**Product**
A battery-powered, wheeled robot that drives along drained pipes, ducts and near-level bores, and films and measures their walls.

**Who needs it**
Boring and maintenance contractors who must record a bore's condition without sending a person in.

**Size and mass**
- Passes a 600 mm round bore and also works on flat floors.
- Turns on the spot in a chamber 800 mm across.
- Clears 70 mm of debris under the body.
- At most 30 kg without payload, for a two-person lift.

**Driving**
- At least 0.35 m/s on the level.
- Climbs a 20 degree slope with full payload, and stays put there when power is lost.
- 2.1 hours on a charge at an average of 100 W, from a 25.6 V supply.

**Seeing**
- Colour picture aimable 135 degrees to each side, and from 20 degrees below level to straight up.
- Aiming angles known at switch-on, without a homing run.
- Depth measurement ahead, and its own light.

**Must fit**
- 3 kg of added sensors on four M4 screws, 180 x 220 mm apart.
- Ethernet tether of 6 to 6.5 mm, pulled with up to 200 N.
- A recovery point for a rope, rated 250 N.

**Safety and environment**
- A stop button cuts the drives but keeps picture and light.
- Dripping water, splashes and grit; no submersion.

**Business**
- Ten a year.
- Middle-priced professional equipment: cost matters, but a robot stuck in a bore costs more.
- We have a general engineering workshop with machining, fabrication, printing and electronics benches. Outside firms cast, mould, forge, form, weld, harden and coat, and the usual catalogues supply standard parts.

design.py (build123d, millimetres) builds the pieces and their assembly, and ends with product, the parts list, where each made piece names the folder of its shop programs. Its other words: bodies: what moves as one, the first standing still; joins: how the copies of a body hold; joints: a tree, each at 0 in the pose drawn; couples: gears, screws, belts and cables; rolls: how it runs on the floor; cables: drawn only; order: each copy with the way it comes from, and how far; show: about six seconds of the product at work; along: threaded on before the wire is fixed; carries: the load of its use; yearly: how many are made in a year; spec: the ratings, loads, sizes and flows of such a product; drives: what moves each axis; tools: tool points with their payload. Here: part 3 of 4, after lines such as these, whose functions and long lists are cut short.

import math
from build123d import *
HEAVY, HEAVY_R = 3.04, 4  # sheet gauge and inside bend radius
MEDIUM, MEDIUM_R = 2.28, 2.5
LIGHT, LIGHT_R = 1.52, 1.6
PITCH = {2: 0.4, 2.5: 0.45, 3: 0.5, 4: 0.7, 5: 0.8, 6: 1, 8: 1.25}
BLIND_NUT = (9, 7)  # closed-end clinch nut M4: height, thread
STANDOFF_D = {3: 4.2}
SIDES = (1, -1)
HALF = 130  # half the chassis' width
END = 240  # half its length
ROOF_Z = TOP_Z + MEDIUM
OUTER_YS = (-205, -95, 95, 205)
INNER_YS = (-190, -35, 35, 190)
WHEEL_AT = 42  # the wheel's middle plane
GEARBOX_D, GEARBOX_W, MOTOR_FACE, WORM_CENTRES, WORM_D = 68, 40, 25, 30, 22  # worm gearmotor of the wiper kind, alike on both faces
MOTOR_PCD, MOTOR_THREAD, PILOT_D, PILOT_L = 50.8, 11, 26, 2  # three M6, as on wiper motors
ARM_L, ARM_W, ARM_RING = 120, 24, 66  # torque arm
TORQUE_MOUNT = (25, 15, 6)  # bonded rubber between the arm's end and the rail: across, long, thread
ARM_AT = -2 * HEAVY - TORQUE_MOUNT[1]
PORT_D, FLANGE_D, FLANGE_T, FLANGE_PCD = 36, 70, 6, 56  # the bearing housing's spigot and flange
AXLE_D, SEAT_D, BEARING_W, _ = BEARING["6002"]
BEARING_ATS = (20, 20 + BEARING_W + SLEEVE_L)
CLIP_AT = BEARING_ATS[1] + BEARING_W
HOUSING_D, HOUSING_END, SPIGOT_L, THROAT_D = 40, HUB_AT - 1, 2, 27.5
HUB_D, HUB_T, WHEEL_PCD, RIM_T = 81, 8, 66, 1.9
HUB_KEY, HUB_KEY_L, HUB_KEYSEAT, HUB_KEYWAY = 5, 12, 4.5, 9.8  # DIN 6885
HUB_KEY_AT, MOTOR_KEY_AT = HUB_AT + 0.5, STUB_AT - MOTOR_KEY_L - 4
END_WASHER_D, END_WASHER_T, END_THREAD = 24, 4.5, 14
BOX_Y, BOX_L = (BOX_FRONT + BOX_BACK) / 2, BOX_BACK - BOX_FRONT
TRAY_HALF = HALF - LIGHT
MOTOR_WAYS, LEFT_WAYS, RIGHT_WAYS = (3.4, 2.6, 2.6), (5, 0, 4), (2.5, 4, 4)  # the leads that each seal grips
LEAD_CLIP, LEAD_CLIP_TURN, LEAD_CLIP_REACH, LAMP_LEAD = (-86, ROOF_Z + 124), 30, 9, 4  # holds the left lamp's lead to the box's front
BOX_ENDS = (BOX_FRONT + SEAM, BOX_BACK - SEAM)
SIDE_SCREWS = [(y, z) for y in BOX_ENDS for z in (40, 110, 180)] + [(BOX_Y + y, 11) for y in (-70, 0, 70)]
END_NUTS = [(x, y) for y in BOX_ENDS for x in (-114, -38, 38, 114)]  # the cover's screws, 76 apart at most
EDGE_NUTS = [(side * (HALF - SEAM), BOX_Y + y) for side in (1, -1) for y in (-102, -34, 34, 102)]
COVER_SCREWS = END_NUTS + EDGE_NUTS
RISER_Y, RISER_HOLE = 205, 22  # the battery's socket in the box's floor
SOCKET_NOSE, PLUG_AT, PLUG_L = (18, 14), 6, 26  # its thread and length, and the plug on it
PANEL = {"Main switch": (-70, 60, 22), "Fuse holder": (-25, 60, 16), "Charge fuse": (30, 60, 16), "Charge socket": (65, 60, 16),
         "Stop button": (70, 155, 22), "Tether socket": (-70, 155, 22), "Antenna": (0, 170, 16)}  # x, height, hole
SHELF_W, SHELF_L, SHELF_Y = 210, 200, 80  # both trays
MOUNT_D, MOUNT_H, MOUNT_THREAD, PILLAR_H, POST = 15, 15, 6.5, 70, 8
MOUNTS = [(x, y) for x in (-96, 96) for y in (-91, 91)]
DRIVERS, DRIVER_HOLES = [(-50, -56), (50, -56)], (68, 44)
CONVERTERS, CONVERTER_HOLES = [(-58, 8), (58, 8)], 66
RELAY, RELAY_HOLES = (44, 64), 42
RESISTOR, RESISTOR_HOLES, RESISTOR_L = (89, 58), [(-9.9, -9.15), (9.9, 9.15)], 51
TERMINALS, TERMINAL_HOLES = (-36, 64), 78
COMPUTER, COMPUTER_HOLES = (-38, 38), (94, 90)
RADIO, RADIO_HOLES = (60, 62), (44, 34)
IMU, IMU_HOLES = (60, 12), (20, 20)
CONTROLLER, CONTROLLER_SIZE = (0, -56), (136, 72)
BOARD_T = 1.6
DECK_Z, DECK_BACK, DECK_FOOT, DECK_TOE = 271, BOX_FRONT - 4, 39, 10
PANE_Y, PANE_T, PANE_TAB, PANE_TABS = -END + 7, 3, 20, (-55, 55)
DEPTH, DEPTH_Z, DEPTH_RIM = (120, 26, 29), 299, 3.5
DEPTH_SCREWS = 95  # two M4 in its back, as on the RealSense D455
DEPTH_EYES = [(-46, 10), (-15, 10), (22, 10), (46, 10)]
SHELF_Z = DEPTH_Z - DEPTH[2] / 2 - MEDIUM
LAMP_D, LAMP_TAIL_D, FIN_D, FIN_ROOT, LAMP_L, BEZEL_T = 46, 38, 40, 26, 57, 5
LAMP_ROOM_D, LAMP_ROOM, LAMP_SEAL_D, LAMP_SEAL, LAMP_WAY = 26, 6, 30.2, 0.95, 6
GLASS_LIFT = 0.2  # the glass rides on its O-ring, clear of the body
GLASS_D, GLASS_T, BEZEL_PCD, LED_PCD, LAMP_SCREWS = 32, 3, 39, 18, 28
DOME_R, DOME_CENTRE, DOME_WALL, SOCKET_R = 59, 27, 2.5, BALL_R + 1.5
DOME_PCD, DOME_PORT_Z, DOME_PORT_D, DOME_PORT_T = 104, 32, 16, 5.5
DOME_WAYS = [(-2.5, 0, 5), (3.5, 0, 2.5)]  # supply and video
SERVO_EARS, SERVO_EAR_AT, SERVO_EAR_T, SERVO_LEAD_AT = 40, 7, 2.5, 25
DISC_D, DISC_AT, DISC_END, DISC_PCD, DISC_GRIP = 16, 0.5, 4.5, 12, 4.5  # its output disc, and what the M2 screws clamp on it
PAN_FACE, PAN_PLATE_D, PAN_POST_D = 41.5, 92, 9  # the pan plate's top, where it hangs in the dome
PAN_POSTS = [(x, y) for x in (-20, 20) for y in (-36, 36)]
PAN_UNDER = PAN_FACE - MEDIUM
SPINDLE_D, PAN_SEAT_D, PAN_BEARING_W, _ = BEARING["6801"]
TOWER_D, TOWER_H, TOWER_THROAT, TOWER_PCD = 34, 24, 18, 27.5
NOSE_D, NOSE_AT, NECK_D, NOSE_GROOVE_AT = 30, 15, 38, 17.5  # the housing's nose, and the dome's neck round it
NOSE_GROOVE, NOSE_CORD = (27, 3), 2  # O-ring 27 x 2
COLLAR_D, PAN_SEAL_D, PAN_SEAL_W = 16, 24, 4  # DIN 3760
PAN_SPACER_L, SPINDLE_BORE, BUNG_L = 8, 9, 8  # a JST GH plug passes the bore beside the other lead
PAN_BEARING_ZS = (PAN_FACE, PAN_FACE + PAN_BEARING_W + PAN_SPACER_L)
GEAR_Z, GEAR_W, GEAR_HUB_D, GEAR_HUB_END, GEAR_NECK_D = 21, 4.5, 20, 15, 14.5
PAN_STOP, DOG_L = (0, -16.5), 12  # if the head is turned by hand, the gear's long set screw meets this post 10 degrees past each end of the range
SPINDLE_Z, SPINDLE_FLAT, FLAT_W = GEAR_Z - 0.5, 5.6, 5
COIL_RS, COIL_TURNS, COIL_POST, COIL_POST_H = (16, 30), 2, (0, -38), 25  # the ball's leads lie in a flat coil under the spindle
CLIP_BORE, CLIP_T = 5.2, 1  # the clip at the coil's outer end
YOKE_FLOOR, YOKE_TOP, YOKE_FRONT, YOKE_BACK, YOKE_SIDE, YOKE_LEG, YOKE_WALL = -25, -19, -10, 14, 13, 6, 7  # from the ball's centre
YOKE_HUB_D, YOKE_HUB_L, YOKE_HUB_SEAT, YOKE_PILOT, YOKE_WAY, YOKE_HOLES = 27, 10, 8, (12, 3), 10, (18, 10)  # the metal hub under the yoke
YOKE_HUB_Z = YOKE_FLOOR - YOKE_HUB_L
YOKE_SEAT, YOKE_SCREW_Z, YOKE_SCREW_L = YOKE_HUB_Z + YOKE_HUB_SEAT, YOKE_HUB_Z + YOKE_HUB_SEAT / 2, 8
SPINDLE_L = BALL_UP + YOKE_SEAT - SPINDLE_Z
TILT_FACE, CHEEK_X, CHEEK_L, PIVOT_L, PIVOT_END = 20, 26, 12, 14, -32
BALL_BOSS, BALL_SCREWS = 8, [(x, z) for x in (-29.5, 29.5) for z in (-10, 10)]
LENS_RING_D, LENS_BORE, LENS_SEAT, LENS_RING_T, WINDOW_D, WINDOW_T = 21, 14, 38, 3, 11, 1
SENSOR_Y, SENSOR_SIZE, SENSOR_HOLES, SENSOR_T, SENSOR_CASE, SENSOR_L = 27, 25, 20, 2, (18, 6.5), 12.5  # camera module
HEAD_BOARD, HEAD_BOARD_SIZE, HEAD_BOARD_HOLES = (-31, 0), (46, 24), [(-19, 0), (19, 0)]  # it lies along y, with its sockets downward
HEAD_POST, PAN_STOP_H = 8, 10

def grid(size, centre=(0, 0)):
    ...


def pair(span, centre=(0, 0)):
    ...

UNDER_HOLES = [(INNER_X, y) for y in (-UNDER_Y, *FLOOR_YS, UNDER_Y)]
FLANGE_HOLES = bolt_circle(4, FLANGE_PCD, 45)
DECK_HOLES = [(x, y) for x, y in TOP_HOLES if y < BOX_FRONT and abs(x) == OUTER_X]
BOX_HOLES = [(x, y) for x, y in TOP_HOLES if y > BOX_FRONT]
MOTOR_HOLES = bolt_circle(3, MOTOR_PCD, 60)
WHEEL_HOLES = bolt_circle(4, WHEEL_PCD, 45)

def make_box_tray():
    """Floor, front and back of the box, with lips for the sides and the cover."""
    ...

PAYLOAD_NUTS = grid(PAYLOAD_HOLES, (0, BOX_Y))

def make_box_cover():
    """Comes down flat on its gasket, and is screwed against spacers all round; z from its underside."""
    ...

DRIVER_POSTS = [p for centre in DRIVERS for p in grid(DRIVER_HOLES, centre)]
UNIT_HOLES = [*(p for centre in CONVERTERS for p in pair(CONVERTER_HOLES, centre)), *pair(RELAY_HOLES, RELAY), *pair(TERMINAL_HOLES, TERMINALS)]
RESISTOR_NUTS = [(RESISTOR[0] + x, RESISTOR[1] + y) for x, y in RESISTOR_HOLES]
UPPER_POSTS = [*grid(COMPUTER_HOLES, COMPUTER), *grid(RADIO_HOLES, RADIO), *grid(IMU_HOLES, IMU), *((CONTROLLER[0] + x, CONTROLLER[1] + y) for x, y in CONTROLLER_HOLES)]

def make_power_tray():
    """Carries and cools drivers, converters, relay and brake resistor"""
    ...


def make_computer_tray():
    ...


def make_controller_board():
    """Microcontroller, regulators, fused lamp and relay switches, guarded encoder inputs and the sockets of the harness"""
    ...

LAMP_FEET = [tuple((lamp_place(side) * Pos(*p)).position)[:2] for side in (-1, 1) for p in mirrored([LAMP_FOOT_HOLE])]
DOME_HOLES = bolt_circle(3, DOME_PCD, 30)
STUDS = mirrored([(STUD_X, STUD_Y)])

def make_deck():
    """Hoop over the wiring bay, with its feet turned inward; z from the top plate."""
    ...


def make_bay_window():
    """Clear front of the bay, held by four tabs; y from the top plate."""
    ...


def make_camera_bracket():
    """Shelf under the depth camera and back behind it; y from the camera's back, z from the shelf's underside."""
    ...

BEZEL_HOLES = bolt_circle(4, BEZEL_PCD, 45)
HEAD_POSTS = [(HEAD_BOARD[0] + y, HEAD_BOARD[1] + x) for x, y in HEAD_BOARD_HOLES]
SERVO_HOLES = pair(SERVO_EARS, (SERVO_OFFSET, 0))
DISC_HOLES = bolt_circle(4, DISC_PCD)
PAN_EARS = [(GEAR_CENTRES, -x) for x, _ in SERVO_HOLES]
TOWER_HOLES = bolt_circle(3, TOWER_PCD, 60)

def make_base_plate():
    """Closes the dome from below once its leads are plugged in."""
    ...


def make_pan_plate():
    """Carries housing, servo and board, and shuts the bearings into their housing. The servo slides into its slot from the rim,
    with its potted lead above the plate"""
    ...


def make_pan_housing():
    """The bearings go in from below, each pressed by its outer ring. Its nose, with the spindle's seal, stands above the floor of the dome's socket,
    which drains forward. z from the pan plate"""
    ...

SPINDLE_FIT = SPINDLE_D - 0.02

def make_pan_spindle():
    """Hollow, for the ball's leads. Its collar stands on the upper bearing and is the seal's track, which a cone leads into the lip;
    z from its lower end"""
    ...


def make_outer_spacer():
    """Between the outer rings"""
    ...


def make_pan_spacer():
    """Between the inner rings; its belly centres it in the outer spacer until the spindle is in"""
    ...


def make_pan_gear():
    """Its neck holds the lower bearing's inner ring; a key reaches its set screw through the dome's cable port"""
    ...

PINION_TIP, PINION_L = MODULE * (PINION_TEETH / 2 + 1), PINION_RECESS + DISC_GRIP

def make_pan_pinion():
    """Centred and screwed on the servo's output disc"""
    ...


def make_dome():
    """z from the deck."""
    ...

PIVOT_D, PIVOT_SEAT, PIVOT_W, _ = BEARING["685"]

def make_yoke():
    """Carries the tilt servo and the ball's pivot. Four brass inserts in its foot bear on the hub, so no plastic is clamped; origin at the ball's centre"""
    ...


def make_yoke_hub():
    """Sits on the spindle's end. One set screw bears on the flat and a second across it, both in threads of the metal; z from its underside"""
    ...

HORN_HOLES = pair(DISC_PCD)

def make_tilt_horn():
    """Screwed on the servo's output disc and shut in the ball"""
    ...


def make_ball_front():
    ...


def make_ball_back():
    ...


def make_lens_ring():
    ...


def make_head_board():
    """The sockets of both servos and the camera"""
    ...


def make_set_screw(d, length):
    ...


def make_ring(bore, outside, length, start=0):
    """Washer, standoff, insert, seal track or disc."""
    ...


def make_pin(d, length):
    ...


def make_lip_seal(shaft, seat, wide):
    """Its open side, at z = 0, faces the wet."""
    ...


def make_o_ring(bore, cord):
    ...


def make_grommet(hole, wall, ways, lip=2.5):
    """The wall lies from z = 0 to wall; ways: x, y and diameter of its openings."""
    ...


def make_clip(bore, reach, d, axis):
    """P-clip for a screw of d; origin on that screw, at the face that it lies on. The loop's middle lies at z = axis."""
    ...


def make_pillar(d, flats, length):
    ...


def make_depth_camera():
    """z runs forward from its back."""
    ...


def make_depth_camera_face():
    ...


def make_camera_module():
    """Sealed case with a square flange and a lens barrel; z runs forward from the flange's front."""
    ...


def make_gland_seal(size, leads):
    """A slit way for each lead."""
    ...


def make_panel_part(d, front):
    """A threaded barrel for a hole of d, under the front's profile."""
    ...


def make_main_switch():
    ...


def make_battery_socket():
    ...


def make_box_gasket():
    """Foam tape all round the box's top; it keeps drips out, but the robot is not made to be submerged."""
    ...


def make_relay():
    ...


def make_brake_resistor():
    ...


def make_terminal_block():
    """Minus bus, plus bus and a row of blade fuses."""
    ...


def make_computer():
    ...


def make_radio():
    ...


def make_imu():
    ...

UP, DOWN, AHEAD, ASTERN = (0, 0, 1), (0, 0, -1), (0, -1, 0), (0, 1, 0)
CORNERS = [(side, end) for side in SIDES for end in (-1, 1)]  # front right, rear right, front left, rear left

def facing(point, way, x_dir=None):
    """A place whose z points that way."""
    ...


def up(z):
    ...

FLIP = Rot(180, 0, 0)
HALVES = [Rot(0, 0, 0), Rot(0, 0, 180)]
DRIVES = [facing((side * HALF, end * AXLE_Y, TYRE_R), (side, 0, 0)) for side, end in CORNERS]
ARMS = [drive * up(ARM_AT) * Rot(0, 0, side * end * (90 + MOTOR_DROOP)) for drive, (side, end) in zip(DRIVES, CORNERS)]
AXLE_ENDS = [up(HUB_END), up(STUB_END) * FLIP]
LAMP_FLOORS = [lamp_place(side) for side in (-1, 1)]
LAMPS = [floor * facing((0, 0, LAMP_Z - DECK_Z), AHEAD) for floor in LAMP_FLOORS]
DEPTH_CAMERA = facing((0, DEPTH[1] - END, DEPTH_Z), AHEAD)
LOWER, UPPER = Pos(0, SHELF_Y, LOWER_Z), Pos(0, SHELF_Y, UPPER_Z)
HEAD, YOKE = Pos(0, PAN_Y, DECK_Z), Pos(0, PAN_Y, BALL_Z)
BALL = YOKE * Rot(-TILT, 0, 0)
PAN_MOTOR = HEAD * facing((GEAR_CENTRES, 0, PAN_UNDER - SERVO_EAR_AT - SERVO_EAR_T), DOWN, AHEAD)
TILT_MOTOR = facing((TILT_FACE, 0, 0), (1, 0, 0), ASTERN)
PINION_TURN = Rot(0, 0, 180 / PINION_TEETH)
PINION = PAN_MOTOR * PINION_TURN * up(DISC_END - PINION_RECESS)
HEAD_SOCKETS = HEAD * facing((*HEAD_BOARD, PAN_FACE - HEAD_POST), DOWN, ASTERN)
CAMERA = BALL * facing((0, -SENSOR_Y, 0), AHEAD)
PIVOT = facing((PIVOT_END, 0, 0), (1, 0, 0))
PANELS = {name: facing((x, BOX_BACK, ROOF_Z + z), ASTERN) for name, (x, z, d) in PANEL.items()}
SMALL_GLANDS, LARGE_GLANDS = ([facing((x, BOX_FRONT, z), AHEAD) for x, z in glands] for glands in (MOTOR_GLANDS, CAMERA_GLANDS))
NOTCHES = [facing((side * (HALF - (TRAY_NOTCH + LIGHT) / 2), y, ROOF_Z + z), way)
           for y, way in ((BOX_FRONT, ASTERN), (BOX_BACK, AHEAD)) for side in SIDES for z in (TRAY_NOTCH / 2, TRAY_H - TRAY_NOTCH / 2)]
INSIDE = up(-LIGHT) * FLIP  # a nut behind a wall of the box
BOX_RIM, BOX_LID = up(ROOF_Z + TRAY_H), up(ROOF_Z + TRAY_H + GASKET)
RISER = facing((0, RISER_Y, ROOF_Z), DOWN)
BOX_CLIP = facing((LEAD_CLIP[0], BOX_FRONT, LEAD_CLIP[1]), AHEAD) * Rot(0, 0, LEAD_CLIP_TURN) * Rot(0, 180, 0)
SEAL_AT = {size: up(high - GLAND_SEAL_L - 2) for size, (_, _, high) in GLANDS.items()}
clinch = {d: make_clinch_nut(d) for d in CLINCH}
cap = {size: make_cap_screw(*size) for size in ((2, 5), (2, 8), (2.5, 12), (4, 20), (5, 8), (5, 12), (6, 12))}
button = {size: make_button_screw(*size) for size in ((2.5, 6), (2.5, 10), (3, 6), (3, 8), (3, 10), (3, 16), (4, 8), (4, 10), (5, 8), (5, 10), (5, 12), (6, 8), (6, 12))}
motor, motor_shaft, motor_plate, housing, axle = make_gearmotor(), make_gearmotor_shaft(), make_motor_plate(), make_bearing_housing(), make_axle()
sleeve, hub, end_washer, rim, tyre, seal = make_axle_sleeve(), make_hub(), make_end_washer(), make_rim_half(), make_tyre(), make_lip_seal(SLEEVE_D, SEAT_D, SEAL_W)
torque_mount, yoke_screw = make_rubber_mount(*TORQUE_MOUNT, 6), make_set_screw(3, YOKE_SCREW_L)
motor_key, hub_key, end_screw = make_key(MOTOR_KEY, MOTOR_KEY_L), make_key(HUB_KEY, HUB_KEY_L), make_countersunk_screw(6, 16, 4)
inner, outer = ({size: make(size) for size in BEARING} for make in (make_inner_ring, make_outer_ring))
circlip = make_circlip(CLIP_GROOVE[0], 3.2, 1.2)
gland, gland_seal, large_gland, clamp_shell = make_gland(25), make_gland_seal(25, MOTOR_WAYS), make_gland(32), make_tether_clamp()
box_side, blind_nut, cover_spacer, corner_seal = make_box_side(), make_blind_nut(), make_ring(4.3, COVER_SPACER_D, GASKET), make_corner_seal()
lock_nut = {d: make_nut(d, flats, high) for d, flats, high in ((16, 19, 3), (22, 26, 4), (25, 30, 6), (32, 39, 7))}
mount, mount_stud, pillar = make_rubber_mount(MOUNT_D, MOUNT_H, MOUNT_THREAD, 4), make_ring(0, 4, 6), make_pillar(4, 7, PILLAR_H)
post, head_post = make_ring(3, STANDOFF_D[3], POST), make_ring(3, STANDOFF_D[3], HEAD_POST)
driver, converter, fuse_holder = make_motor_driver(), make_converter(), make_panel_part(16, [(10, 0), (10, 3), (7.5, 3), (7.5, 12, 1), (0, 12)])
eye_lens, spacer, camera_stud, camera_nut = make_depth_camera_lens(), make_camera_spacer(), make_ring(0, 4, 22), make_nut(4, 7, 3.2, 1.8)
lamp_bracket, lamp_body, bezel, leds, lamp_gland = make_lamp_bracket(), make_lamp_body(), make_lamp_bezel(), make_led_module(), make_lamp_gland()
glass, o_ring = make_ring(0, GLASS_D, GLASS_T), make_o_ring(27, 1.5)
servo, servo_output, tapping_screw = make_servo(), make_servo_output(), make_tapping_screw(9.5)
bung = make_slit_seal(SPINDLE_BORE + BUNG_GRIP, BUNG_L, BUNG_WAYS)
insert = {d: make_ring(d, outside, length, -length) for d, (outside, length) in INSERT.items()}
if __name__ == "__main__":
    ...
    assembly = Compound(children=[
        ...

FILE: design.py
        *[arm * Pos(x, y, HEAVY) * button[6, 12] for arm in ARMS for x, y in MOTOR_HOLES],  # Motor screw
        *[arm * Pos(ARM_L, 0, HEAVY) * torque_mount for arm in ARMS],  # Torque mount
        *[arm * Pos(ARM_L, 0, z) * turn * button[6, 8] for arm in ARMS for z, turn in ((0, FLIP), (-ARM_AT, Rot(0, 0, 0)))],  # Torque screw
        *[drive * housing for drive in DRIVES],  # Bearing housing
        *[drive * Pos(x, y, FLANGE_T) * cap[5, 12] for drive in DRIVES for x, y in FLANGE_HOLES],  # Flange screw
        *[drive * axle for drive in DRIVES],  # Axle
        *[drive * up(z) * inner["6002"] for drive in DRIVES for z in BEARING_ATS],  # Wheel bearing inner
        *[drive * up(z) * outer["6002"] for drive in DRIVES for z in BEARING_ATS],  # Wheel bearing outer
        *[drive * up(z + BEARING_W) * sleeve for drive in DRIVES for z in BEARING_ATS],  # Axle sleeve
        *[drive * up(CLIP_AT) * circlip for drive in DRIVES],  # Wheel circlip
        *[drive * up(HOUSING_END) * FLIP * seal for drive in DRIVES],  # Lip seal
        *[drive * Pos(HUB_KEYSEAT, 0, HUB_KEY_AT) * hub_key for drive in DRIVES],  # Hub key
        *[drive * hub for drive in DRIVES],  # Hub
        *[drive * end * end_washer for drive in DRIVES for end in AXLE_ENDS],  # End washer
        *[drive * end * up(END_WASHER_T) * end_screw for drive in DRIVES for end in AXLE_ENDS],  # End screw
        *[drive * up(WHEEL_AT) * Rot(turn, 0, 0) * rim for drive in DRIVES for turn in (180, 0)],  # Rim half
        *[drive * up(WHEEL_AT) * tyre for drive in DRIVES],  # Tyre

        *[drive * Pos(x, y, WHEEL_AT + RIM_T) * cap[6, 12] for drive in DRIVES for x, y in WHEEL_HOLES],  # Wheel bolt

        up(ROOF_Z) * make_box_tray(),  # Box tray-1
        *[place * corner_seal for place in NOTCHES],  # Corner seal
        *[Pos(x, y, ROOF_Z + LIGHT) * button[5, 10] for x, y in BOX_HOLES],  # Box screw
        *[facing((side * (TRAY_HALF - LIGHT), y, ROOF_Z + z), (-side, 0, 0)) * clinch[4] for side in SIDES for y, z in SIDE_SCREWS],  # Side nut
        *[Pos(0, BOX_Y, ROOF_Z) * half * box_side for half in HALVES],  # Box side
        *[facing((side * HALF, y, ROOF_Z + z), (side, 0, 0)) * button[4, 8] for side in SIDES for y, z in SIDE_SCREWS],  # Side screw
        *[BOX_RIM * Pos(x, y) * INSIDE * blind_nut for x, y in END_NUTS],  # Cover nut
        *[BOX_RIM * Pos(x, y) * INSIDE * blind_nut for x, y in EDGE_NUTS],  # Edge nut
        BOX_RIM * make_box_gasket(),  # Box gasket-1
        *[BOX_RIM * Pos(x, y) * cover_spacer for x, y in COVER_SCREWS],  # Cover spacer
        BOX_LID * make_box_cover(),  # Box cover-1
        *[BOX_LID * Pos(x, y) * FLIP * blind_nut for x, y in PAYLOAD_NUTS],  # Payload nut
        *[BOX_LID * Pos(x, y, MEDIUM) * button[4, 10] for x, y in COVER_SCREWS],  # Cover screw
        RISER * make_battery_socket(),  # Battery socket-1
        RISER * INSIDE * lock_nut[RISER_HOLE],  # Battery socket nut-1
        *[place * gland for place in SMALL_GLANDS],  # Motor gland
        *[place * SEAL_AT[25] * gland_seal for place in SMALL_GLANDS],  # Motor gland seal
        *[place * INSIDE * lock_nut[25] for place in SMALL_GLANDS],  # Motor gland nut
        LARGE_GLANDS[0] * large_gland,  # Left camera gland-1
        LARGE_GLANDS[0] * SEAL_AT[32] * make_gland_seal(32, LEFT_WAYS),  # Left gland seal-1
        LARGE_GLANDS[1] * large_gland,  # Right camera gland-1
        LARGE_GLANDS[1] * SEAL_AT[32] * make_gland_seal(32, RIGHT_WAYS),  # Right gland seal-1
        *[place * INSIDE * lock_nut[32] for place in LARGE_GLANDS],  # Camera gland nut
        BOX_CLIP * up(LIGHT) * blind_nut,  # Lead clip nut-1
        BOX_CLIP * make_clip(LAMP_LEAD, LEAD_CLIP_REACH, 4, -LAMP_LEAD / 2 - CLIP_T),  # Lead clip-1
        BOX_CLIP * up(-CLIP_T) * FLIP * button[4, 8],  # Lead clip screw-1
        PANELS["Main switch"] * make_main_switch(),  # Main switch-1
        PANELS["Stop button"] * make_panel_part(22, [(15, 0), (15, 8, 1), (9, 8), (9, 15), (20, 17), (20, 23, 2), (10, 26), (0, 27)]),  # Stop button-1
        PANELS["Tether socket"] * make_panel_part(22, [(14, 0), (14, 3), (12, 3), (12, 5), (13.5, 5), (13.5, 17, 1.5), (0, 17)]),  # Tether socket-1
        PANELS["Fuse holder"] * fuse_holder,  # Fuse holder-1
        PANELS["Charge fuse"] * fuse_holder,  # Charge fuse-1
        PANELS["Charge socket"] * make_panel_part(16, [(10, 0), (10, 2), (8, 2), (8, 4), (9.5, 4), (9.5, 11, 1), (0, 11)]),  # Charge socket-1
        PANELS["Antenna"] * make_panel_part(16, [(23, 0), (23, 14, 3), (0, 14)]),  # Antenna-1
        *[PANELS[name] * INSIDE * lock_nut[22] for name in PANEL if PANEL[name][2] == 22],  # Large panel nut
        *[PANELS[name] * INSIDE * lock_nut[16] for name in PANEL if PANEL[name][2] == 16],  # Small panel nut

        *[Pos(x, SHELF_Y + y, ROOF_Z) * mount_stud for x, y in MOUNTS],  # Mount stud
        *[LOWER * Pos(x, y, -MOUNT_H) * mount for x, y in MOUNTS],  # Rubber mount
        LOWER * make_power_tray(),  # Power tray-1
        *[LOWER * Pos(x, y) * post for x, y in DRIVER_POSTS],  # Driver standoff
        *[LOWER * Pos(x, y, POST) * driver for x, y in DRIVERS],  # Motor driver
        *[LOWER * Pos(x, y, POST + BOARD_T) * button[3, 6] for x, y in DRIVER_POSTS],  # Driver screw
        *[LOWER * Pos(x, y) * FLIP * clinch[4] for x, y in UNIT_HOLES],  # Unit nut
        LOWER * Pos(*CONVERTERS[0], MEDIUM) * converter,  # Computer converter-1
        LOWER * Pos(*CONVERTERS[1], MEDIUM) * converter,  # Radio converter-1
        LOWER * Pos(*RELAY, MEDIUM) * make_relay(),  # Drive relay-1
        LOWER * Pos(*TERMINALS, MEDIUM) * make_terminal_block(),  # Terminal block-1
        *[LOWER * Pos(x, y) * FLIP * clinch[3] for x, y in RESISTOR_NUTS],  # Resistor nut
        LOWER * Pos(*RESISTOR, MEDIUM) * make_brake_resistor(),  # Brake resistor-1
        *[LOWER * Pos(x, y, MEDIUM + 2) * button[3, 6] for x, y in RESISTOR_NUTS],  # Resistor screw
        *[LOWER * Pos(x, y, MEDIUM + 2) * button[4, 8] for x, y in UNIT_HOLES],  # Unit screw
        *[LOWER * Pos(x, y, MEDIUM) * pillar for x, y in MOUNTS],  # Pillar
        UPPER * make_computer_tray(),  # Computer tray-1
        *[UPPER * Pos(x, y, MEDIUM) * button[4, 8] for x, y in MOUNTS],  # Pillar screw
        *[UPPER * Pos(x, y) * post for x, y in UPPER_POSTS],  # Board standoff
        UPPER * Pos(*COMPUTER, POST) * make_computer(),  # Computer-1
        UPPER * Pos(*RADIO, POST) * make_radio(),  # Radio-1
        UPPER * Pos(*IMU, POST) * make_imu(),  # Inertial sensor-1
        UPPER * Pos(*CONTROLLER, POST) * make_controller_board(),  # Controller board-1
        *[UPPER * Pos(x, y, POST + BOARD_T) * button[3, 6] for x, y in UPPER_POSTS],  # Board screw

        up(ROOF_Z) * make_deck(),  # Deck-1
        *[Pos(x, y, ROOF_Z + MEDIUM) * button[5, 12] for x, y in DECK_HOLES],  # Deck screw
        facing((0, PANE_Y + PANE_T / 2, ROOF_Z), AHEAD) * make_bay_window(),  # Bay window-1
        Pos(0, DEPTH[1] - END, SHELF_Z) * make_camera_bracket(),  # Camera bracket-1
        *[facing((x, y, SHELF_Z + MEDIUM), DOWN) * camera_stud for x, y in STUDS],  # Camera stud
        *[Pos(x, y, DECK_Z) * spacer for x, y in STUDS],  # Camera spacer
        *[facing((x, y, DECK_Z - MEDIUM), DOWN) * camera_nut for x, y in STUDS],  # Camera nut
        DEPTH_CAMERA * make_depth_camera(),  # Depth camera-1
        DEPTH_CAMERA * up(DEPTH[1] - 2.5) * make_depth_camera_face(),  # Depth camera face-1
        *[DEPTH_CAMERA * Pos(x, 0, DEPTH[1] - 2.5) * eye_lens for x, _ in DEPTH_EYES],  # Depth camera lens
        *[DEPTH_CAMERA * Pos(x, y, -MEDIUM) * FLIP * button[4, 8] for x, y in pair(DEPTH_SCREWS)],  # Depth camera screw

        *[floor * lamp_bracket for floor in LAMP_FLOORS],  # Lamp bracket
        *[facing((x, y, DECK_Z - MEDIUM), DOWN) * clinch[4] for x, y in LAMP_FEET],  # Lamp foot nut
        *[Pos(x, y, DECK_Z + HEAVY) * button[4, 8] for x, y in LAMP_FEET],  # Lamp foot screw
        *[lamp * lamp_body for lamp in LAMPS],  # Lamp body
        *[lamp * Pos(x, y, -HEAVY) * FLIP * button[4, 8] for lamp in LAMPS for x, y in pair(LAMP_SCREWS)],  # Lamp screw
        *[lamp * FLIP * lamp_gland for lamp in LAMPS],  # Lamp gland
        *[lamp * up(LAMP_L - LAMP_ROOM) * leds for lamp in LAMPS],  # LED module
        *[lamp * Pos(x, y, LAMP_L - LAMP_ROOM + BOARD_T) * button[2.5, 6] for lamp in LAMPS for x, y in pair(LED_PCD)],  # LED screw
        *[lamp * up(LAMP_L + (GLASS_LIFT - LAMP_SEAL) / 2) * o_ring for lamp in LAMPS],  # Lamp O-ring
        *[lamp * up(LAMP_L + GLASS_LIFT) * glass for lamp in LAMPS],  # Lamp glass
        *[lamp * up(LAMP_L) * bezel for lamp in LAMPS],  # Lamp bezel
        *[lamp * Pos(x, y, LAMP_L + BEZEL_T) * button[2.5, 10] for lamp in LAMPS for x, y in BEZEL_HOLES],  # Bezel screw

        HEAD * make_base_plate(),  # Base plate-1
        HEAD * up(PAN_UNDER) * make_pan_plate(),  # Pan plate-1
        *[HEAD * Pos(x, y, PAN_FACE) * FLIP * insert[3] for x, y in PAN_POSTS],  # Pan plate insert
        *[HEAD * Pos(x, y, PAN_UNDER) * FLIP * button[3, 8] for x, y in PAN_POSTS],  # Pan plate screw
        *[HEAD * Pos(x, y, PAN_FACE) * FLIP * head_post for x, y in HEAD_POSTS],  # Head standoff
        HEAD * Pos(*PAN_STOP, PAN_FACE) * FLIP * make_ring(3, STANDOFF_D[3], PAN_STOP_H),  # Pan stop-1
        HEAD_SOCKETS * make_head_board(),  # Head board-1
        *[HEAD_SOCKETS * Pos(x, y, BOARD_T) * button[3, 6] for x, y in HEAD_BOARD_HOLES],  # Head board screw
        HEAD * Pos(*COIL_POST, PAN_FACE) * clinch[3],  # Coil post nut-1
        HEAD * Pos(*COIL_POST, PAN_UNDER) * FLIP * make_pillar(3, 5.5, COIL_POST_H),  # Coil post-1
        HEAD * Pos(*COIL_POST, PAN_UNDER - COIL_POST_H) * make_clip(CLIP_BORE, -COIL_POST[1] - COIL_RS[1], 3, -(CLIP_BORE + CLIP_T) / 2),  # Coil clip-1
        HEAD * Pos(*COIL_POST, PAN_UNDER - COIL_POST_H - CLIP_T) * FLIP * button[3, 6],  # Coil clip screw-1
        *[HEAD * Pos(x, y, PAN_FACE) * clinch[3] for x, y in PAN_EARS],  # Pan motor nut
        PAN_MOTOR * servo,  # Pan motor-1
        PAN_MOTOR * PINION_TURN * servo_output,  # Pan motor shaft-1
        *[PAN_MOTOR * Pos(x, y, -SERVO_EAR_AT) * button[3, 8] for x, y in SERVO_HOLES],  # Pan motor screw
        PINION * make_pan_pinion(),  # Pan pinion-1
        *[PINION * Pos(x, y, PINION_L) * cap[2, 8] for x, y in DISC_HOLES],  # Pinion screw
        HEAD * up(PAN_FACE) * make_pan_housing(),  # Pan housing-1
        *[HEAD * Pos(x, y, PAN_UNDER) * FLIP * button[3, 8] for x, y in TOWER_HOLES],  # Pan housing screw
        *[HEAD * up(z) * inner["6801"] for z in PAN_BEARING_ZS],  # Pan bearing inner
        *[HEAD * up(z) * outer["6801"] for z in PAN_BEARING_ZS],  # Pan bearing outer
        HEAD * up(PAN_BEARING_ZS[0] + PAN_BEARING_W) * make_pan_spacer(),  # Pan spacer-1
        HEAD * up(PAN_BEARING_ZS[0] + PAN_BEARING_W) * make_outer_spacer(),  # Outer spacer-1
        HEAD * up(PAN_FACE + TOWER_H) * FLIP * make_lip_seal(COLLAR_D, PAN_SEAL_D, PAN_SEAL_W),  # Pan seal-1
        HEAD * up(PAN_FACE + NOSE_GROOVE_AT + NOSE_GROOVE[1] / 2) * make_o_ring(NOSE_GROOVE[0], NOSE_CORD),  # Nose O-ring-1
        HEAD * up(SPINDLE_Z) * make_pan_spindle(),  # Pan spindle-1
        *[HEAD * up(SPINDLE_Z + z) * bung for z in (1, SPINDLE_L - BUNG_L - 1)],  # Spindle bung
        HEAD * up(GEAR_Z) * make_pan_gear(),  # Pan gear-1
        HEAD * facing((0, SPINDLE_FLAT + DOG_L, DOME_PORT_Z), ASTERN) * make_set_screw(4, DOG_L),  # Gear set screw-1
        HEAD * make_dome(),  # Dome-1
        *[HEAD * Pos(x, y, MEDIUM) * FLIP * insert[3] for x, y in DOME_HOLES],  # Dome insert
        *[HEAD * Pos(x, y, -MEDIUM) * FLIP * button[3, 10] for x, y in DOME_HOLES],  # Dome screw
        HEAD * facing((0, DOME_R + 0.5, DOME_PORT_Z), AHEAD) * make_grommet(DOME_PORT_D, DOME_PORT_T, DOME_WAYS, 1.2),  # Dome grommet-1
        YOKE * make_yoke(),  # Yoke-1
        *[YOKE * Pos(x, y, YOKE_FLOOR) * FLIP * insert[3] for x, y in grid(YOKE_HOLES)],  # Yoke insert
        YOKE * up(YOKE_HUB_Z) * make_yoke_hub(),  # Yoke hub-1
        *[YOKE * Pos(x, y, YOKE_HUB_Z) * FLIP * button[3, 16] for x, y in grid(YOKE_HOLES)],  # Yoke screw
        YOKE * facing((0, SPINDLE_FLAT + YOKE_SCREW_L, YOKE_SCREW_Z), ASTERN) * yoke_screw,  # Yoke set screw-1
        YOKE * facing((SPINDLE_FIT / 2 + YOKE_SCREW_L, 0, YOKE_SCREW_Z), (1, 0, 0)) * yoke_screw,  # Yoke set screw-2
        YOKE * TILT_MOTOR * servo,  # Tilt motor-1
        BALL * TILT_MOTOR * servo_output,  # Tilt motor shaft-1
        BALL * TILT_MOTOR * up(DISC_END) * make_tilt_horn(),  # Tilt horn-1
        *[BALL * TILT_MOTOR * Pos(x, y, DISC_END + DISC_GRIP) * cap[2, 8] for x, y in HORN_HOLES],  # Horn screw
        *[YOKE * TILT_MOTOR * Pos(x, y, -SERVO_EAR_AT) * tapping_screw for x, y in SERVO_HOLES],  # Tilt motor screw
        YOKE * PIVOT * make_pin(PIVOT_D, PIVOT_L),  # Pivot pin-1
        YOKE * PIVOT * inner["685"],  # Tilt bearing inner-1
        YOKE * PIVOT * outer["685"],  # Tilt bearing outer-1
        BALL * make_ball_front(),  # Ball front-1
        BALL * make_ball_back(),  # Ball back-1
        *[BALL * facing((x, 0, z), ASTERN) * insert[2.5] for x, z in BALL_SCREWS],  # Ball insert
        *[BALL * facing((x, 8, z), ASTERN) * cap[2.5, 12] for x, z in BALL_SCREWS],  # Ball screw
        CAMERA * make_camera_module(),  # Camera module-1
        *[BALL * facing((x, -SENSOR_Y, z), ASTERN) * insert[2] for x, z in grid((SENSOR_HOLES, SENSOR_HOLES))],  # Camera insert
        *[BALL * facing((x, SENSOR_T - SENSOR_Y, z), ASTERN) * cap[2, 5] for x, z in grid((SENSOR_HOLES, SENSOR_HOLES))],  # Camera screw
        CAMERA * up(SENSOR_L - WINDOW_T) * make_ring(0, WINDOW_D, WINDOW_T),  # Lens window-1
        BALL * facing((0, -LENS_SEAT, 0), AHEAD) * make_lens_ring(),  # Lens ring-1
    ])


# ================================================================ the product's lists
def some(name, count, unit=0):
    """The copies of a piece that belong to one unit (a side, a corner, a lamp), if each has so many."""
    return [f"{name}-{unit * count + k + 1}" for k in range(count)]


def put(copies, way=None, travel=30):
    copies = [copies] if isinstance(copies, str) else copies
    return {"put": copies, "from": list(way), "travel": travel} if way else {"put": copies}


def steer(copies, *path):
    return {"put": copies, "path": [list(move) for move in path]}


def group(name, *steps):
    return {"group": name, "steps": list(steps)}


def made(folder, material, finish, threads=None):
    return {"folder": folder, "material": material, "finish": finish, **({"threads": threads} if threads else {})}


def bought(name, finish=None, material=None, grams=None, **more):
    return {"bought": name, **{key: value for key, value in (("finish", finish), ("material", material), ("grams", grams)) if value}, **more}


def thread(d, z0, z1, at=((0, 0),), pitch=None, male=False):
    return [{"male": male, "d": d, "pitch": pitch or PITCH[d], "from": [x, y, z0], "to": [x, y, z1]} for x, y in at]


def panel_part(name, d, finish, grams):
    return bought(name, finish, "PA6", grams, threads=thread(d, 0, -10, pitch=1, male=True))


SHEET, BAR, STAINLESS = "aluminium 5052-H32", "aluminium 6061-T6", "stainless steel 303"
GREY, GLOSS = "#74787a paint", "#101216 plastic"
BLACK, SLATE = "#1c1d20 anodised", "#4a4d52 anodised"
GEARMOTOR = ("geared DC motor IP67, 24 V 35 W, 1860 rpm, self-locking worm 62:1, 5 N m, with keyed hollow shaft 12, "
             "two open-collector Hall sensors for 4 to 30 V and potted leads")
BUS_SERVO = "waterproof bus servo IP67, 5 V 1 A, 0.4 N m stall, with 360 degree absolute magnetic encoder"
SEALED_CAMERA = "sealed USB camera IP67, 5 V 1 W, with glass window and potted lead"
MOTOR_GLAND, LEFT_GLAND, RIGHT_GLAND = (f"cable gland M{d} x 1.5 with slit {ways}-way seal" for d, ways in ((25, "three"), (32, "two"), (32, "three")))
STEREO = "stereo depth camera, USB 3, 5 V 3 W"

PIECES = {
    "Side rail": made("side_rail", SHEET, "aluminium"),
    "Inner wall": made("inner_wall", SHEET, "aluminium"),
    "Right front plate": made("right_front_plate", SHEET, "aluminium"),
    "Left front plate": made("left_front_plate", SHEET, "aluminium"),
    "Rear panel": made("rear_panel", SHEET, "aluminium"),
    "Tether bracket": made("tether_bracket", SHEET, "aluminium"),
    "Tether drum": made("tether_drum", BAR, "aluminium"),
    "Top plate": made("top_plate", SHEET, "aluminium"),
    "Floor": made("floor", SHEET, "aluminium"),
    "Battery stop": made("battery_stop", SHEET, BLACK),
    "Motor plate": made("motor_plate", SHEET, "aluminium"),
    "Bearing housing": made("bearing_housing", BAR, "aluminium"),
    "Axle": made("axle", STAINLESS, "stainless steel"),
    "Axle sleeve": made("axle_sleeve", "stainless steel 420", "stainless steel"),
    "Hub": made("hub", BAR, "aluminium"),
    "End washer": made("end_washer", STAINLESS, "stainless steel"),
    "Rim half": made("rim_half", SHEET, "aluminium"),
    "Box tray": made("box_tray", SHEET, GREY),
    "Box side": made("box_side", SHEET, GREY),
    "Box cover": made("box_cover", SHEET, GREY),
    "Power tray": made("power_tray", SHEET, "aluminium"),
    "Computer tray": made("computer_tray", SHEET, "aluminium"),
    "Controller board": made("controller_board", "FR4", "green"),
    "Deck": made("deck", SHEET, GREY),
    "Bay window": made("bay_window", "acrylic", "clear"),
    "Camera bracket": made("camera_bracket", SHEET, "aluminium"),
    "Camera spacer": made("camera_spacer", BAR, BLACK),
    "Lamp bracket": made("lamp_bracket", SHEET, BLACK),
    "Lamp body": made("lamp_body", BAR, BLACK),
    "Lamp bezel": made("lamp_bezel", BAR, "aluminium"),
    "Base plate": made("base_plate", SHEET, BLACK),
    "Pan plate": made("pan_plate", SHEET, "aluminium"),
    "Pan housing": made("pan_housing", BAR, BLACK),
    "Pan spindle": made("pan_spindle", STAINLESS, "blackened steel"),
    "Pan spacer": made("pan_spacer", BAR, "aluminium"),
    "Outer spacer": made("outer_spacer", BAR, "aluminium"),
    "Pan gear": made("pan_gear", "brass C360", "brass"),
    "Pan pinion": made("pan_pinion", "brass C360", "brass"),
    "Head board": made("head_board", "FR4", "green"),
    "Dome": made("dome", "resin", GLOSS),
    "Yoke": made("yoke", "ASA", "black plastic"),
    "Yoke hub": made("yoke_hub", BAR, "aluminium"),
    "Tilt horn": made("tilt_horn", "ASA", "black plastic"),
    "Ball front": made("ball_front", "resin", GLOSS),
    "Ball back": made("ball_back", "resin", GLOSS),
    "Lens ring": made("lens_ring", BAR, SLATE),

    "Tyre": bought("foam-filled lug tyre 266 x 70 for a 5 inch split rim", "#2a2b2a rubber", "rubber", 800),
    "Gearmotor": bought(GEARMOTOR, "#2b2d31 paint", "steel", 1080,
                        threads=[t for face in SIDES for t in thread(6, face * MOTOR_FACE, face * (MOTOR_FACE - MOTOR_THREAD), MOTOR_HOLES)]),
    "Gearmotor shaft": bought(GEARMOTOR, "steel", "steel", 70),
    "Motor key": bought("parallel key DIN 6885 A 4 x 4 x 25", "steel", "steel"),
    "Hub key": bought("parallel key DIN 6885 A 5 x 5 x 12", "stainless steel", "stainless steel"),
    "Wheel circlip": bought("circlip DIN 472 32 x 1.2", "blackened steel", "spring steel", flexible=True),
    "Torque mount": bought("bonded vibration mount 25 x 15, M6 at both ends, 55 Shore A", "black rubber", "rubber", 20,
                           threads=thread(6, 0, TORQUE_MOUNT[2]) + thread(6, TORQUE_MOUNT[1], TORQUE_MOUNT[1] - TORQUE_MOUNT[2])),
    "Lip seal": bought("shaft seal DIN 3760 20 x 32 x 5, NBR", "black rubber", "rubber NBR", 5),
    "Pan seal": bought("shaft seal 16 x 24 x 4, NBR, springless", "black rubber", "rubber NBR", 1),
    "Spindle bung": bought("slit two-way cable bung for a 9 bore", "black rubber", "silicone"),
    "Coil clip": bought("P-clip 5 for M3", "black plastic", "PA6"),
    "Lead clip": bought("P-clip 4 for M4", "black plastic", "PA6"),
    "Coil post": bought("hexagon spacer M3 x 25, male and female", "aluminium", "aluminium", threads=thread(3, 0, -6, male=True) + thread(3, COIL_POST_H, COIL_POST_H - 9)),
    "Tether clamp": bought("cable clamp shell for 6 to 6.5, with flared ends", "black plastic", "PA6"),
    **{name: bought("closed-end clinch nut M4", "stainless steel", "stainless steel", threads=thread(4, -0.9, BLIND_NUT[1])) for name in ("Cover nut", "Edge nut", "Payload nut", "Lead clip nut")},
    "Motor grommet": bought("grommet 16 x 22", "black rubber", "rubber EPDM"),
    "Lead grommet": bought("grommet 36 x 42", "black rubber", "rubber EPDM"),
    "Dome grommet": bought("slit two-way cable grommet for a 16 hole", "black rubber", "rubber EPDM"),
    "Recovery eye": bought("eye bolt DIN 580 M8, stainless", "stainless steel", "stainless steel", threads=thread(8, 0, -13, male=True)),
    "Battery": bought("sealed lithium iron phosphate battery IP67, 25.6 V 10 Ah, with 30 A protection board and thermistor", "#1d1f24 plastic", "ABS", 2500),
    "Battery fuse": bought("sealed fuse holder IP67 with fuse 30 A", "black plastic", "PA6", 14),
    "Battery plug": bought("keyed two-pole power plug IP67, 48 V 30 A", "black plastic", "PA6", 18, threads=thread(SOCKET_NOSE[0], 0, SOCKET_NOSE[1] - PLUG_AT, pitch=1)),
    "Battery socket": bought("keyed two-pole panel socket IP67, 48 V 30 A", "black plastic", "PA6", 22,
                             threads=thread(RISER_HOLE, 0, -10, pitch=1, male=True) + thread(SOCKET_NOSE[0], 3, SOCKET_NOSE[1], pitch=1, male=True)),
    "Battery strap": bought("hook-and-loop strap 20 x 400", "black fabric", "fabric", 8),
    "Box gasket": bought("self-adhesive EPDM foam tape 15 x 3", "black foam", "foam", 11),
    "Corner seal": bought("bead of silicone sealant", "#74787a rubber", "silicone"),
    "Cover spacer": bought("spacer ring 8 x 4.3 x 2", "aluminium", "aluminium"),
    "Motor gland": bought(MOTOR_GLAND, "black plastic", "PA6", 20, threads=thread(25, 0, -10, pitch=1.5, male=True)),
    "Motor gland seal": bought(MOTOR_GLAND, "black rubber", "rubber EPDM", 4),
    "Motor gland nut": bought("gland lock nut M25 x 1.5", "black plastic", "PA6", threads=thread(25, 0, 6, pitch=1.5)),
    "Left camera gland": bought(LEFT_GLAND, "black plastic", "PA6", 33, threads=thread(32, 0, -10, pitch=1.5, male=True)),
    "Left gland seal": bought(LEFT_GLAND, "black rubber", "rubber EPDM", 7),
    "Right camera gland": bought(RIGHT_GLAND, "black plastic", "PA6", 33, threads=thread(32, 0, -10, pitch=1.5, male=True)),
    "Right gland seal": bought(RIGHT_GLAND, "black rubber", "rubber EPDM", 7),
    "Camera gland nut": bought("gland lock nut M32 x 1.5", "black plastic", "PA6", threads=thread(32, 0, 7, pitch=1.5)),
    "Main switch": panel_part("rotary main switch 22 mm, 48 V 30 A", 22, "black plastic", 35),
    "Stop button": panel_part("latching emergency stop button 22 mm, normally closed, 24 V 5 A", 22, "red plastic", 45),
    "Tether socket": panel_part("sealed RJ45 panel socket with cap", 22, "black plastic", 25),
    "Fuse holder": panel_part("panel fuse holder with fuse 25 A", 16, "black plastic", 15),
    "Charge fuse": panel_part("panel fuse holder with fuse 7.5 A", 16, "black plastic", 15),
    "Charge socket": panel_part("keyed charging socket 16 mm, 30 V 5 A, with cap", 16, "black plastic", 15),
    "Antenna": panel_part("panel-mount patch antenna 2.4 GHz", 16, "black plastic", 30),
    **{name: bought("panel nut M22 x 1", "black plastic", "PA6", threads=thread(22, 0, 4, pitch=1)) for name in ("Large panel nut", "Battery socket nut")},
    "Small panel nut": bought("panel nut M16 x 1", "black plastic", "PA6", threads=thread(16, 0, 3, pitch=1)),
    "Rubber mount": bought("vibration mount 15 x 15, M4 at both ends", "black rubber", "rubber", 7, threads=thread(4, 0, MOUNT_THREAD) + thread(4, MOUNT_H, MOUNT_H - MOUNT_THREAD)),
    "Pillar": bought("hexagon spacer M4 x 70, male and female", "aluminium", "aluminium", threads=thread(4, 0, -7, male=True) + thread(4, PILLAR_H, PILLAR_H - 9)),
    "Motor driver": bought("two-channel motor driver module 24 V, 2 x 10 A, PWM and direction inputs for 3.3 V, with current limit and heat sink", "#b02a22 plastic", "FR4", 75),
    "Computer converter": bought("DC converter 24 V to 12 V, 5 A", "aluminium", "aluminium", 70),
    "Radio converter": bought("DC converter 24 V to 5 V, 3 A", "aluminium", "aluminium", 70),

    "Drive relay": bought("changeover power relay, coil 24 V 1.6 W, contacts 30 A", "black plastic", "PA6", 38),
    "Brake resistor": bought("aluminium-clad resistor 1 ohm, rated 25 W", "aluminium", "aluminium", 14),
    "Terminal block": bought("two-pole distribution block 30 A, with three branches on 5 A blade fuses", "grey plastic", "PA6", 80),
    "Computer": bought("single-board computer 12 V 25 W, USB 3, solid-state drive, with heat sink and fan", "#23303a plastic", "FR4", 295),
    "Radio": bought("Wi-Fi radio module 5 V 3 W, Ethernet", "blue plastic", "FR4", 25),
    "Inertial sensor": bought("nine-axis inertial sensor module 3.3 V, I2C", "blue plastic", "FR4", 4),
    "Depth camera": bought(STEREO, "aluminium", "aluminium", 100, threads=thread(4, 0, 7, pair(DEPTH_SCREWS))),
    "Depth camera face": bought(STEREO, "#14181a plastic", "PC", 6),
    "Depth camera lens": bought(STEREO, "#39464c plastic", "glass", 1),
    "LED module": bought("LED lamp module 24 V 5 W, white, on an aluminium board with driver", "white plastic", "aluminium", 4),
    "Lamp glass": bought("toughened glass disc 32 x 3", "clear", "glass"),
    "Camera module": bought(SEALED_CAMERA, "black plastic", "aluminium", 11),
    "Lens window": bought(SEALED_CAMERA, "clear", "glass"),
    **{f"{axis} motor": bought(BUS_SERVO, "black plastic", "aluminium", 30) for axis in ("Pan", "Tilt")},
    **{f"{axis} motor shaft": bought(BUS_SERVO, "aluminium", "aluminium", 3, threads=thread(2, DISC_END, DISC_AT, DISC_HOLES)) for axis in ("Pan", "Tilt")},
    "Face screw": bought("ISO4762 M5x8", "blackened steel"),
    "Lip screw": bought("ISO7380 M5x10", "blackened steel"),
    "Lamp gland": bought("GLAND M12", "black plastic"),
    **{name: bought(size) for size, names in {
        "CLINCH M5": ("Rail floor nut", "Rail top nut", "Flange nut", "Wall floor nut", "Wall top nut", "Wall end nut", "Tether nut", "Drum nut"),
        "CLINCH M4": ("Stop nut", "Fuse nut", "Clamp nut", "Side nut", "Unit nut", "Lamp foot nut"),
        "CLINCH M3": ("Resistor nut", "Pan motor nut", "Coil post nut"),
        "STANDOFF M3x8": ("Driver standoff", "Board standoff", "Head standoff"), "STANDOFF M3x10": ("Pan stop",),
        "STUD M4x6": ("Mount stud",), "STUD M4x22": ("Camera stud",),
        "INSERT M2x3": ("Camera insert",), "INSERT M2.5x4": ("Ball insert",), "INSERT M3x6": ("Dome insert", "Pan plate insert", "Yoke insert"),
        "BEARING 6002": ("Wheel bearing inner", "Wheel bearing outer"),
        "BEARING 6801": ("Pan bearing inner", "Pan bearing outer"),
        "ORING 27x1.5": ("Lamp O-ring",), "ORING 27x2": ("Nose O-ring",)}.items() for name in names},
    **{name: bought(size, "stainless steel") for size, names in {
        "ISO4762 M2x5": ("Camera screw",), "ISO4762 M2x8": ("Pinion screw", "Horn screw"), "ISO4762 M2.5x12": ("Ball screw",), "ISO4762 M4x20": ("Clamp screw",),
        "ISO4762 M5x12": ("Flange screw",), "ISO4762 M6x12": ("Wheel bolt",), "ISO10642 M6x16": ("End screw",),
        "ISO7380 M2.5x6": ("LED screw",), "ISO7380 M2.5x10": ("Bezel screw",),
        "ISO7380 M3x6": ("Driver screw", "Resistor screw", "Board screw", "Head board screw", "Coil clip screw"),
        "ISO7380 M3x8": ("Pan housing screw", "Pan plate screw", "Pan motor screw"), "ISO7380 M3x10": ("Dome screw",), "ISO7380 M3x16": ("Yoke screw",),
        "ISO7380 M4x8": ("Stop screw", "Fuse screw", "Side screw", "Unit screw", "Pillar screw", "Depth camera screw", "Lamp foot screw", "Lamp screw", "Lead clip screw"),
        "ISO7380 M4x10": ("Cover screw",), "ISO7380 M6x8": ("Torque screw",), "ISO7380 M6x12": ("Motor screw",),
        "ISO7380 M5x8": ("Top screw",), "ISO7380 M5x10": ("Tether screw", "Floor screw", "Box screw", "Drum screw"), "ISO7380 M5x12": ("Deck screw",),
        "ISO4026 M4x12": ("Gear set screw",), "ISO4026 M3x8": ("Yoke set screw",), "TAPPING 2.9x9.5": ("Tilt motor screw",),
        "ISO10511 M4": ("Camera nut",), "ISO7040 M8": ("Eye nut",),
        "BEARING 685": ("Tilt bearing inner", "Tilt bearing outer"), "ISO2338 5x14": ("Pivot pin",)}.items() for name in names},
}

WHEELS = ["front right wheel", "rear right wheel", "front left wheel", "rear left wheel"]
TURNING = {"Gearmotor shaft": 1, "Motor key": 1, "Axle": 1, "Wheel bearing inner": 2, "Axle sleeve": 2, "Hub key": 1, "Hub": 1, "End washer": 2, "End screw": 2,
           "Rim half": 2, "Tyre": 1, "Wheel bolt": 4}


def seated(name, count, holder, how="press", units=1):
    """Joins so many copies to each copy of their holder."""
    return [[copy, f"{holder}-{unit + 1}", how] for unit in range(units) for copy in some(name, count, unit)]


JOINS = [
    *seated("Rail floor nut", 2, "Side rail", units=2), *seated("Rail top nut", len(OUTER_YS), "Side rail", units=2), *seated("Flange nut", 8, "Side rail", units=2),
    *seated("Wall floor nut", len(UNDER_HOLES), "Inner wall", units=2), *seated("Wall top nut", len(INNER_YS), "Inner wall", units=2), *seated("Wall end nut", 4, "Inner wall", units=2),
    *seated("Motor grommet", 2, "Inner wall", "snap", 2), *seated("Lead grommet", 2, "Top plate", "snap"), *seated("Stop nut", 4, "Floor"), *seated("Battery strap", 2, "Battery", "tie"),
    *seated("Wheel bearing inner", 2, "Axle", units=4), *seated("Wheel circlip", 1, "Bearing housing", "snap", 4), *seated("Lip seal", 1, "Bearing housing", units=4),
    *[[rim, f"Tyre-{k + 1}", "press"] for k in range(4) for rim in some("Rim half", 2, k)],
    *seated("Fuse nut", 1, "Floor"), *seated("Tether nut", 2, "Rear panel"), *seated("Clamp nut", 2, "Tether bracket"), *seated("Drum nut", 3, "Tether bracket"),
    *seated("Side nut", 2 * len(SIDE_SCREWS), "Box tray"), *seated("Cover nut", len(END_NUTS), "Box tray"), *seated("Edge nut", len(EDGE_NUTS) // 2, "Box side", units=2),
    *seated("Payload nut", 4, "Box cover"), *seated("Mount stud", 4, "Box tray"), *seated("Lead clip nut", 1, "Box tray"),
    *seated("Box side", 2, "Box tray", "glue"), *seated("Corner seal", len(NOTCHES), "Box tray", "glue"), *seated("Box gasket", 1, "Box tray", "glue"),
    *seated("Driver standoff", len(DRIVER_POSTS), "Power tray"), *seated("Unit nut", len(UNIT_HOLES), "Power tray"), *seated("Resistor nut", 2, "Power tray"),
    *seated("Board standoff", len(UPPER_POSTS), "Computer tray"),
    *seated("Camera stud", 2, "Camera bracket"), *seated("Lamp foot nut", 4, "Deck"),
    *seated("Head standoff", 2, "Pan plate"), *seated("Pan stop", 1, "Pan plate"), *seated("Pan motor nut", 2, "Pan plate"), *seated("Coil post nut", 1, "Pan plate"),
    *seated("Pan bearing outer", 2, "Pan housing"), *seated("Pan seal", 1, "Pan housing"), *seated("Spindle bung", 2, "Pan spindle"),
    *seated("Dome insert", 3, "Dome", "glue"), *seated("Pan plate insert", 4, "Dome", "glue"), *seated("Dome grommet", 1, "Dome", "snap"),
    *seated("Yoke insert", 4, "Yoke"), *seated("Pivot pin", 1, "Yoke"), *seated("Tilt bearing inner", 1, "Pivot pin"),
    *seated("Ball insert", 4, "Ball front", "glue"), *seated("Camera insert", 4, "Ball front", "glue"), *seated("Lens ring", 1, "Ball front", "glue"),
]


def bearing(name, n):
    return [f"{name} bearing inner-{n}", f"{name} bearing outer-{n}"]


def drive_steps(k):
    """A gearmotor with its torque arm, an axle in its housing, and a wheel."""
    n, out, inward = k + 1, (CORNERS[k][0], 0, 0), (-CORNERS[k][0], 0, 0)
    return [
        group(f"plate {n}", put(f"Motor plate-{n}"), put(f"Torque mount-{n}", out), put(f"Torque screw-{2 * n - 1}", inward)),
        group(f"motor {n}", put([f"Gearmotor-{n}", f"Gearmotor shaft-{n}"]), put(f"@plate {n}", out, 40), put(some("Motor screw", 3, k), out)),
        group(f"axle {n}", put(f"Axle-{n}"), put(bearing("Wheel", 2 * n - 1), out, 60), put(f"Axle sleeve-{2 * n - 1}", out, 50), put(bearing("Wheel", 2 * n), out, 40)),
        group(f"drive {n}", put(f"Bearing housing-{n}"), put(f"@axle {n}", out, 140), put(f"Wheel circlip-{n}", out), put(f"Axle sleeve-{2 * n}", out), put(f"Lip seal-{n}", out),
              put(f"Motor key-{n}", UP, 50)),
        group(f"wheel {n}", put(f"Rim half-{2 * n - 1}"), put(f"Tyre-{n}", out, 80), put(f"Rim half-{2 * n}", out, 50))]


def corner_steps(k):
    """The axle goes into the open rail from outside, and its gearmotor on to it from inside."""
    n, out, inward = k + 1, (CORNERS[k][0], 0, 0), (-CORNERS[k][0], 0, 0)
    return [put(f"@drive {n}", out, 100), put(some("Flange screw", 4, k), out, 90), put(f"@motor {n}", inward, 100), put(f"End washer-{2 * n}", inward), put(f"End screw-{2 * n}", inward),
            put(f"Torque screw-{2 * n}", out)]


def side_steps(k):
    """One side housing with its two drives. The motors' leads are passed through the wall's grommets as it goes in."""
    n, side = k + 1, SIDES[k]
    out, inward, ends = (side, 0, 0), (-side, 0, 0), (2 * k, 2 * k + 1)
    return [
        group(f"wall {n}", put(f"Inner wall-{n}"), steer(some("Wall floor nut", len(UNDER_HOLES), k), (0, 0, 4), (40 * side, 0, 0)),
              steer(some("Wall top nut", len(INNER_YS), k), (0, 0, -4), (40 * side, 0, 0)),
              *(steer(some("Wall end nut", 2, c), (0, -4 * CORNERS[c][1], 0), (40 * side, 0, 0)) for c in ends), put(some("Motor grommet", 2, k), out, 50)),
        group(f"side {n}", put(f"Side rail-{n}"), put(some("Rail floor nut", 2, k), UP, 120), steer(some("Rail top nut", len(OUTER_YS), k), (0, 0, -4), (-90 * side, 0, 0)),
              put(some("Flange nut", 8, k), inward, 100), *(step for c in ends for step in corner_steps(c)),
              put(f"@wall {n}", inward, 80), put(("Right", "Left")[k] + " front plate-1", AHEAD, 40),
              put(some("Face screw", 2, ends[0]), AHEAD), put(some("Lip screw", 2, ends[0]), DOWN))]


def lamp_steps(k):
    n, beam = k + 1, tuple(Plane(LAMPS[k]).z_dir)
    back = tuple(-v for v in beam)
    return group(f"lamp {n}", put(f"Lamp body-{n}"), put(f"LED module-{n}", beam), put(some("LED screw", 2, k), beam), put(f"Lamp O-ring-{n}", beam), put(f"Lamp glass-{n}", beam),
                 put(f"Lamp bezel-{n}", beam), put(some("Bezel screw", 4, k), beam), put(f"Lamp gland-{n}", back), put(f"Lamp bracket-{n}", back, 60), put(some("Lamp screw", 2, k), back, 40))


def box_side_steps(k):
    """The sides go on once the box is wired."""
    n, side = k + 1, SIDES[k]
    return [group(f"box side {n}", put(f"Box side-{n}"), steer(some("Edge nut", len(EDGE_NUTS) // 2, k), (0, 0, -4), (-40 * side, 0, 0))),
            put(f"@box side {n}", (side, 0, 0), 90), put(some("Side screw", len(SIDE_SCREWS), k), (side, 0, 0), 90)]


def wheel_steps(k):
    n, out = k + 1, (CORNERS[k][0], 0, 0)
    return [put(f"Hub key-{n}", UP, 300), put(f"Hub-{n}", out, 60), put(f"End washer-{2 * n - 1}", out), put(f"End screw-{2 * n - 1}", out),
            put(f"@wheel {n}", out, 90), put(some("Wheel bolt", 4, k), out, 60)]


LOOK = tuple(Plane(BALL * facing((0, 0, 0), AHEAD)).z_dir)
BEHIND = tuple(-v for v in LOOK)
RIGHT, LEFT = (1, 0, 0), (-1, 0, 0)

# The screws of the wheel drives, of pinion and horn and all set screws take medium thread locker, and the pan gears and seals grease.
# The leads come with their plugs on. Each is passed through its open gland, port or bore, and the slit seal is then put round it and pushed home.
# The ball's two go down the spindle before the ball is closed; they are coiled, clipped and plugged in from below, before the dome goes on its base plate.
# The wheel motors' leads go through their glands, and the dome nuts are tightened, before the deck closes the bay.
ORDER = [
    *(step for k in range(4) for step in drive_steps(k)),
    *(step for k in range(2) for step in side_steps(k)),
    group("tether", put("Tether bracket-1"), put(some("Clamp nut", 2) + some("Drum nut", 3), DOWN)),
    group("rear", put("Rear panel-1"), put(some("Tether nut", 2), AHEAD), put("@tether", ASTERN), put(some("Tether screw", 2), ASTERN, 60),
          put("Recovery eye-1", ASTERN, 60), put("Eye nut-1", AHEAD, 40), put("Tether drum-1", UP, 120), put(some("Drum screw", 3), UP, 120),
          put("Tether clamp-1", ASTERN), put("Tether clamp-2", ASTERN), put(some("Clamp screw", 2), UP, 120)),
    group("top", put("Top plate-1"), put(some("Lead grommet", 2), UP)),
    group("box", put("Box tray-1"), put(some("Mount stud", 4), DOWN),
          *(steer([nut], (-4 * side, 0, 0), (0, BOX_Y - y, 0), (0, 0, 220))
            for k, side in enumerate(SIDES) for nut, (y, _) in zip(some("Side nut", len(SIDE_SCREWS), k), SIDE_SCREWS)),
          *(steer(some("Cover nut", len(END_NUTS) // 2, k), (0, 0, -4), (0, BOX_Y - y, 0), (0, 0, 30)) for k, y in enumerate(BOX_ENDS)),
          steer(["Lead clip nut-1"], (0, 40, 0), (0, 0, 100)), put("Lead clip-1", AHEAD), put("Lead clip screw-1", AHEAD),
          put("Battery socket-1", DOWN, 40), steer(["Battery socket nut-1"], (0, 0, 40), (0, -60, 0), (0, 0, 180)),
          *(put([f"Motor gland-{n}", f"Motor gland seal-{n}"], AHEAD) for n in range(1, 5)),
          *(put([f"{hand} camera gland-1", f"{hand} gland seal-1"], AHEAD) for hand in ("Left", "Right")),
          steer(some("Motor gland nut", 4) + some("Camera gland nut", 2), (0, 50, 0), (0, 0, 200)),
          put([f"{name}-1" for name in PANEL], ASTERN, 50), steer(some("Large panel nut", 3) + some("Small panel nut", 4), (0, -60, 0), (0, 0, 200)),
          put(some("Rubber mount", 4), UP, 220)),
    group("power", put("Power tray-1"), put(some("Driver standoff", len(DRIVER_POSTS)) + some("Unit nut", len(UNIT_HOLES)) + some("Resistor nut", 2), DOWN),
          put([*some("Motor driver", 2), "Computer converter-1", "Radio converter-1", "Drive relay-1", "Brake resistor-1", "Terminal block-1"], UP),
          put(some("Driver screw", len(DRIVER_POSTS)) + some("Unit screw", len(UNIT_HOLES)) + some("Resistor screw", 2), UP, 50)),
    group("computing", put("Computer tray-1"), put(some("Board standoff", len(UPPER_POSTS)), DOWN),
          put(["Computer-1", "Radio-1", "Inertial sensor-1", "Controller board-1"], UP), put(some("Board screw", len(UPPER_POSTS)), UP, 50)),
    group("pan plate", put("Pan plate-1"), put([*some("Pan motor nut", 2), "Coil post nut-1", *some("Head standoff", 2), "Pan stop-1"], UP)),
    group("pan motor", put(["Pan motor-1", "Pan motor shaft-1"])),
    group("pan drive", put("Pan housing-1"), put(bearing("Pan", 2), DOWN), put("Outer spacer-1", DOWN), put("Pan spacer-1", DOWN), put(bearing("Pan", 1), DOWN),
          put("Pan seal-1", UP), put("Nose O-ring-1", UP),
          put("@pan plate", DOWN), put(some("Pan housing screw", 3), DOWN), put("@pan motor", RIGHT, 40), put(some("Pan motor screw", 2), DOWN),
          put("Pan pinion-1", DOWN), put(some("Pinion screw", 4), DOWN), put("Head board-1", DOWN), put(some("Head board screw", 2), DOWN), put("Coil post-1", DOWN, 40)),
    group("face", put("Ball front-1"), put(some("Ball insert", 4) + some("Camera insert", 4), BEHIND, 40), put("Lens ring-1", LOOK),
          put(["Camera module-1", "Lens window-1"], BEHIND, 50), put(some("Camera screw", 4), BEHIND, 40)),
    group("ball", put("Yoke-1"), put(some("Yoke insert", 4), DOWN), put("Yoke hub-1", DOWN), put(some("Yoke screw", 4), DOWN),
          put("Pan spindle-1", DOWN), put("Yoke set screw-1", ASTERN), put("Yoke set screw-2", RIGHT), put("Pivot pin-1", LEFT), put(bearing("Tilt", 1), LEFT),
          put(["Tilt motor-1", "Tilt motor shaft-1"], UP, 40), put(some("Tilt motor screw", 2), RIGHT), put("Tilt horn-1", RIGHT), put(some("Horn screw", 2), RIGHT),
          steer(["Spindle bung-2"], (0, 0, 18), (0, -40, 0)), put("Spindle bung-1", DOWN),
          put("@face", LOOK, 50), put("Ball back-1", BEHIND, 50), put(some("Ball screw", 4), BEHIND, 50)),
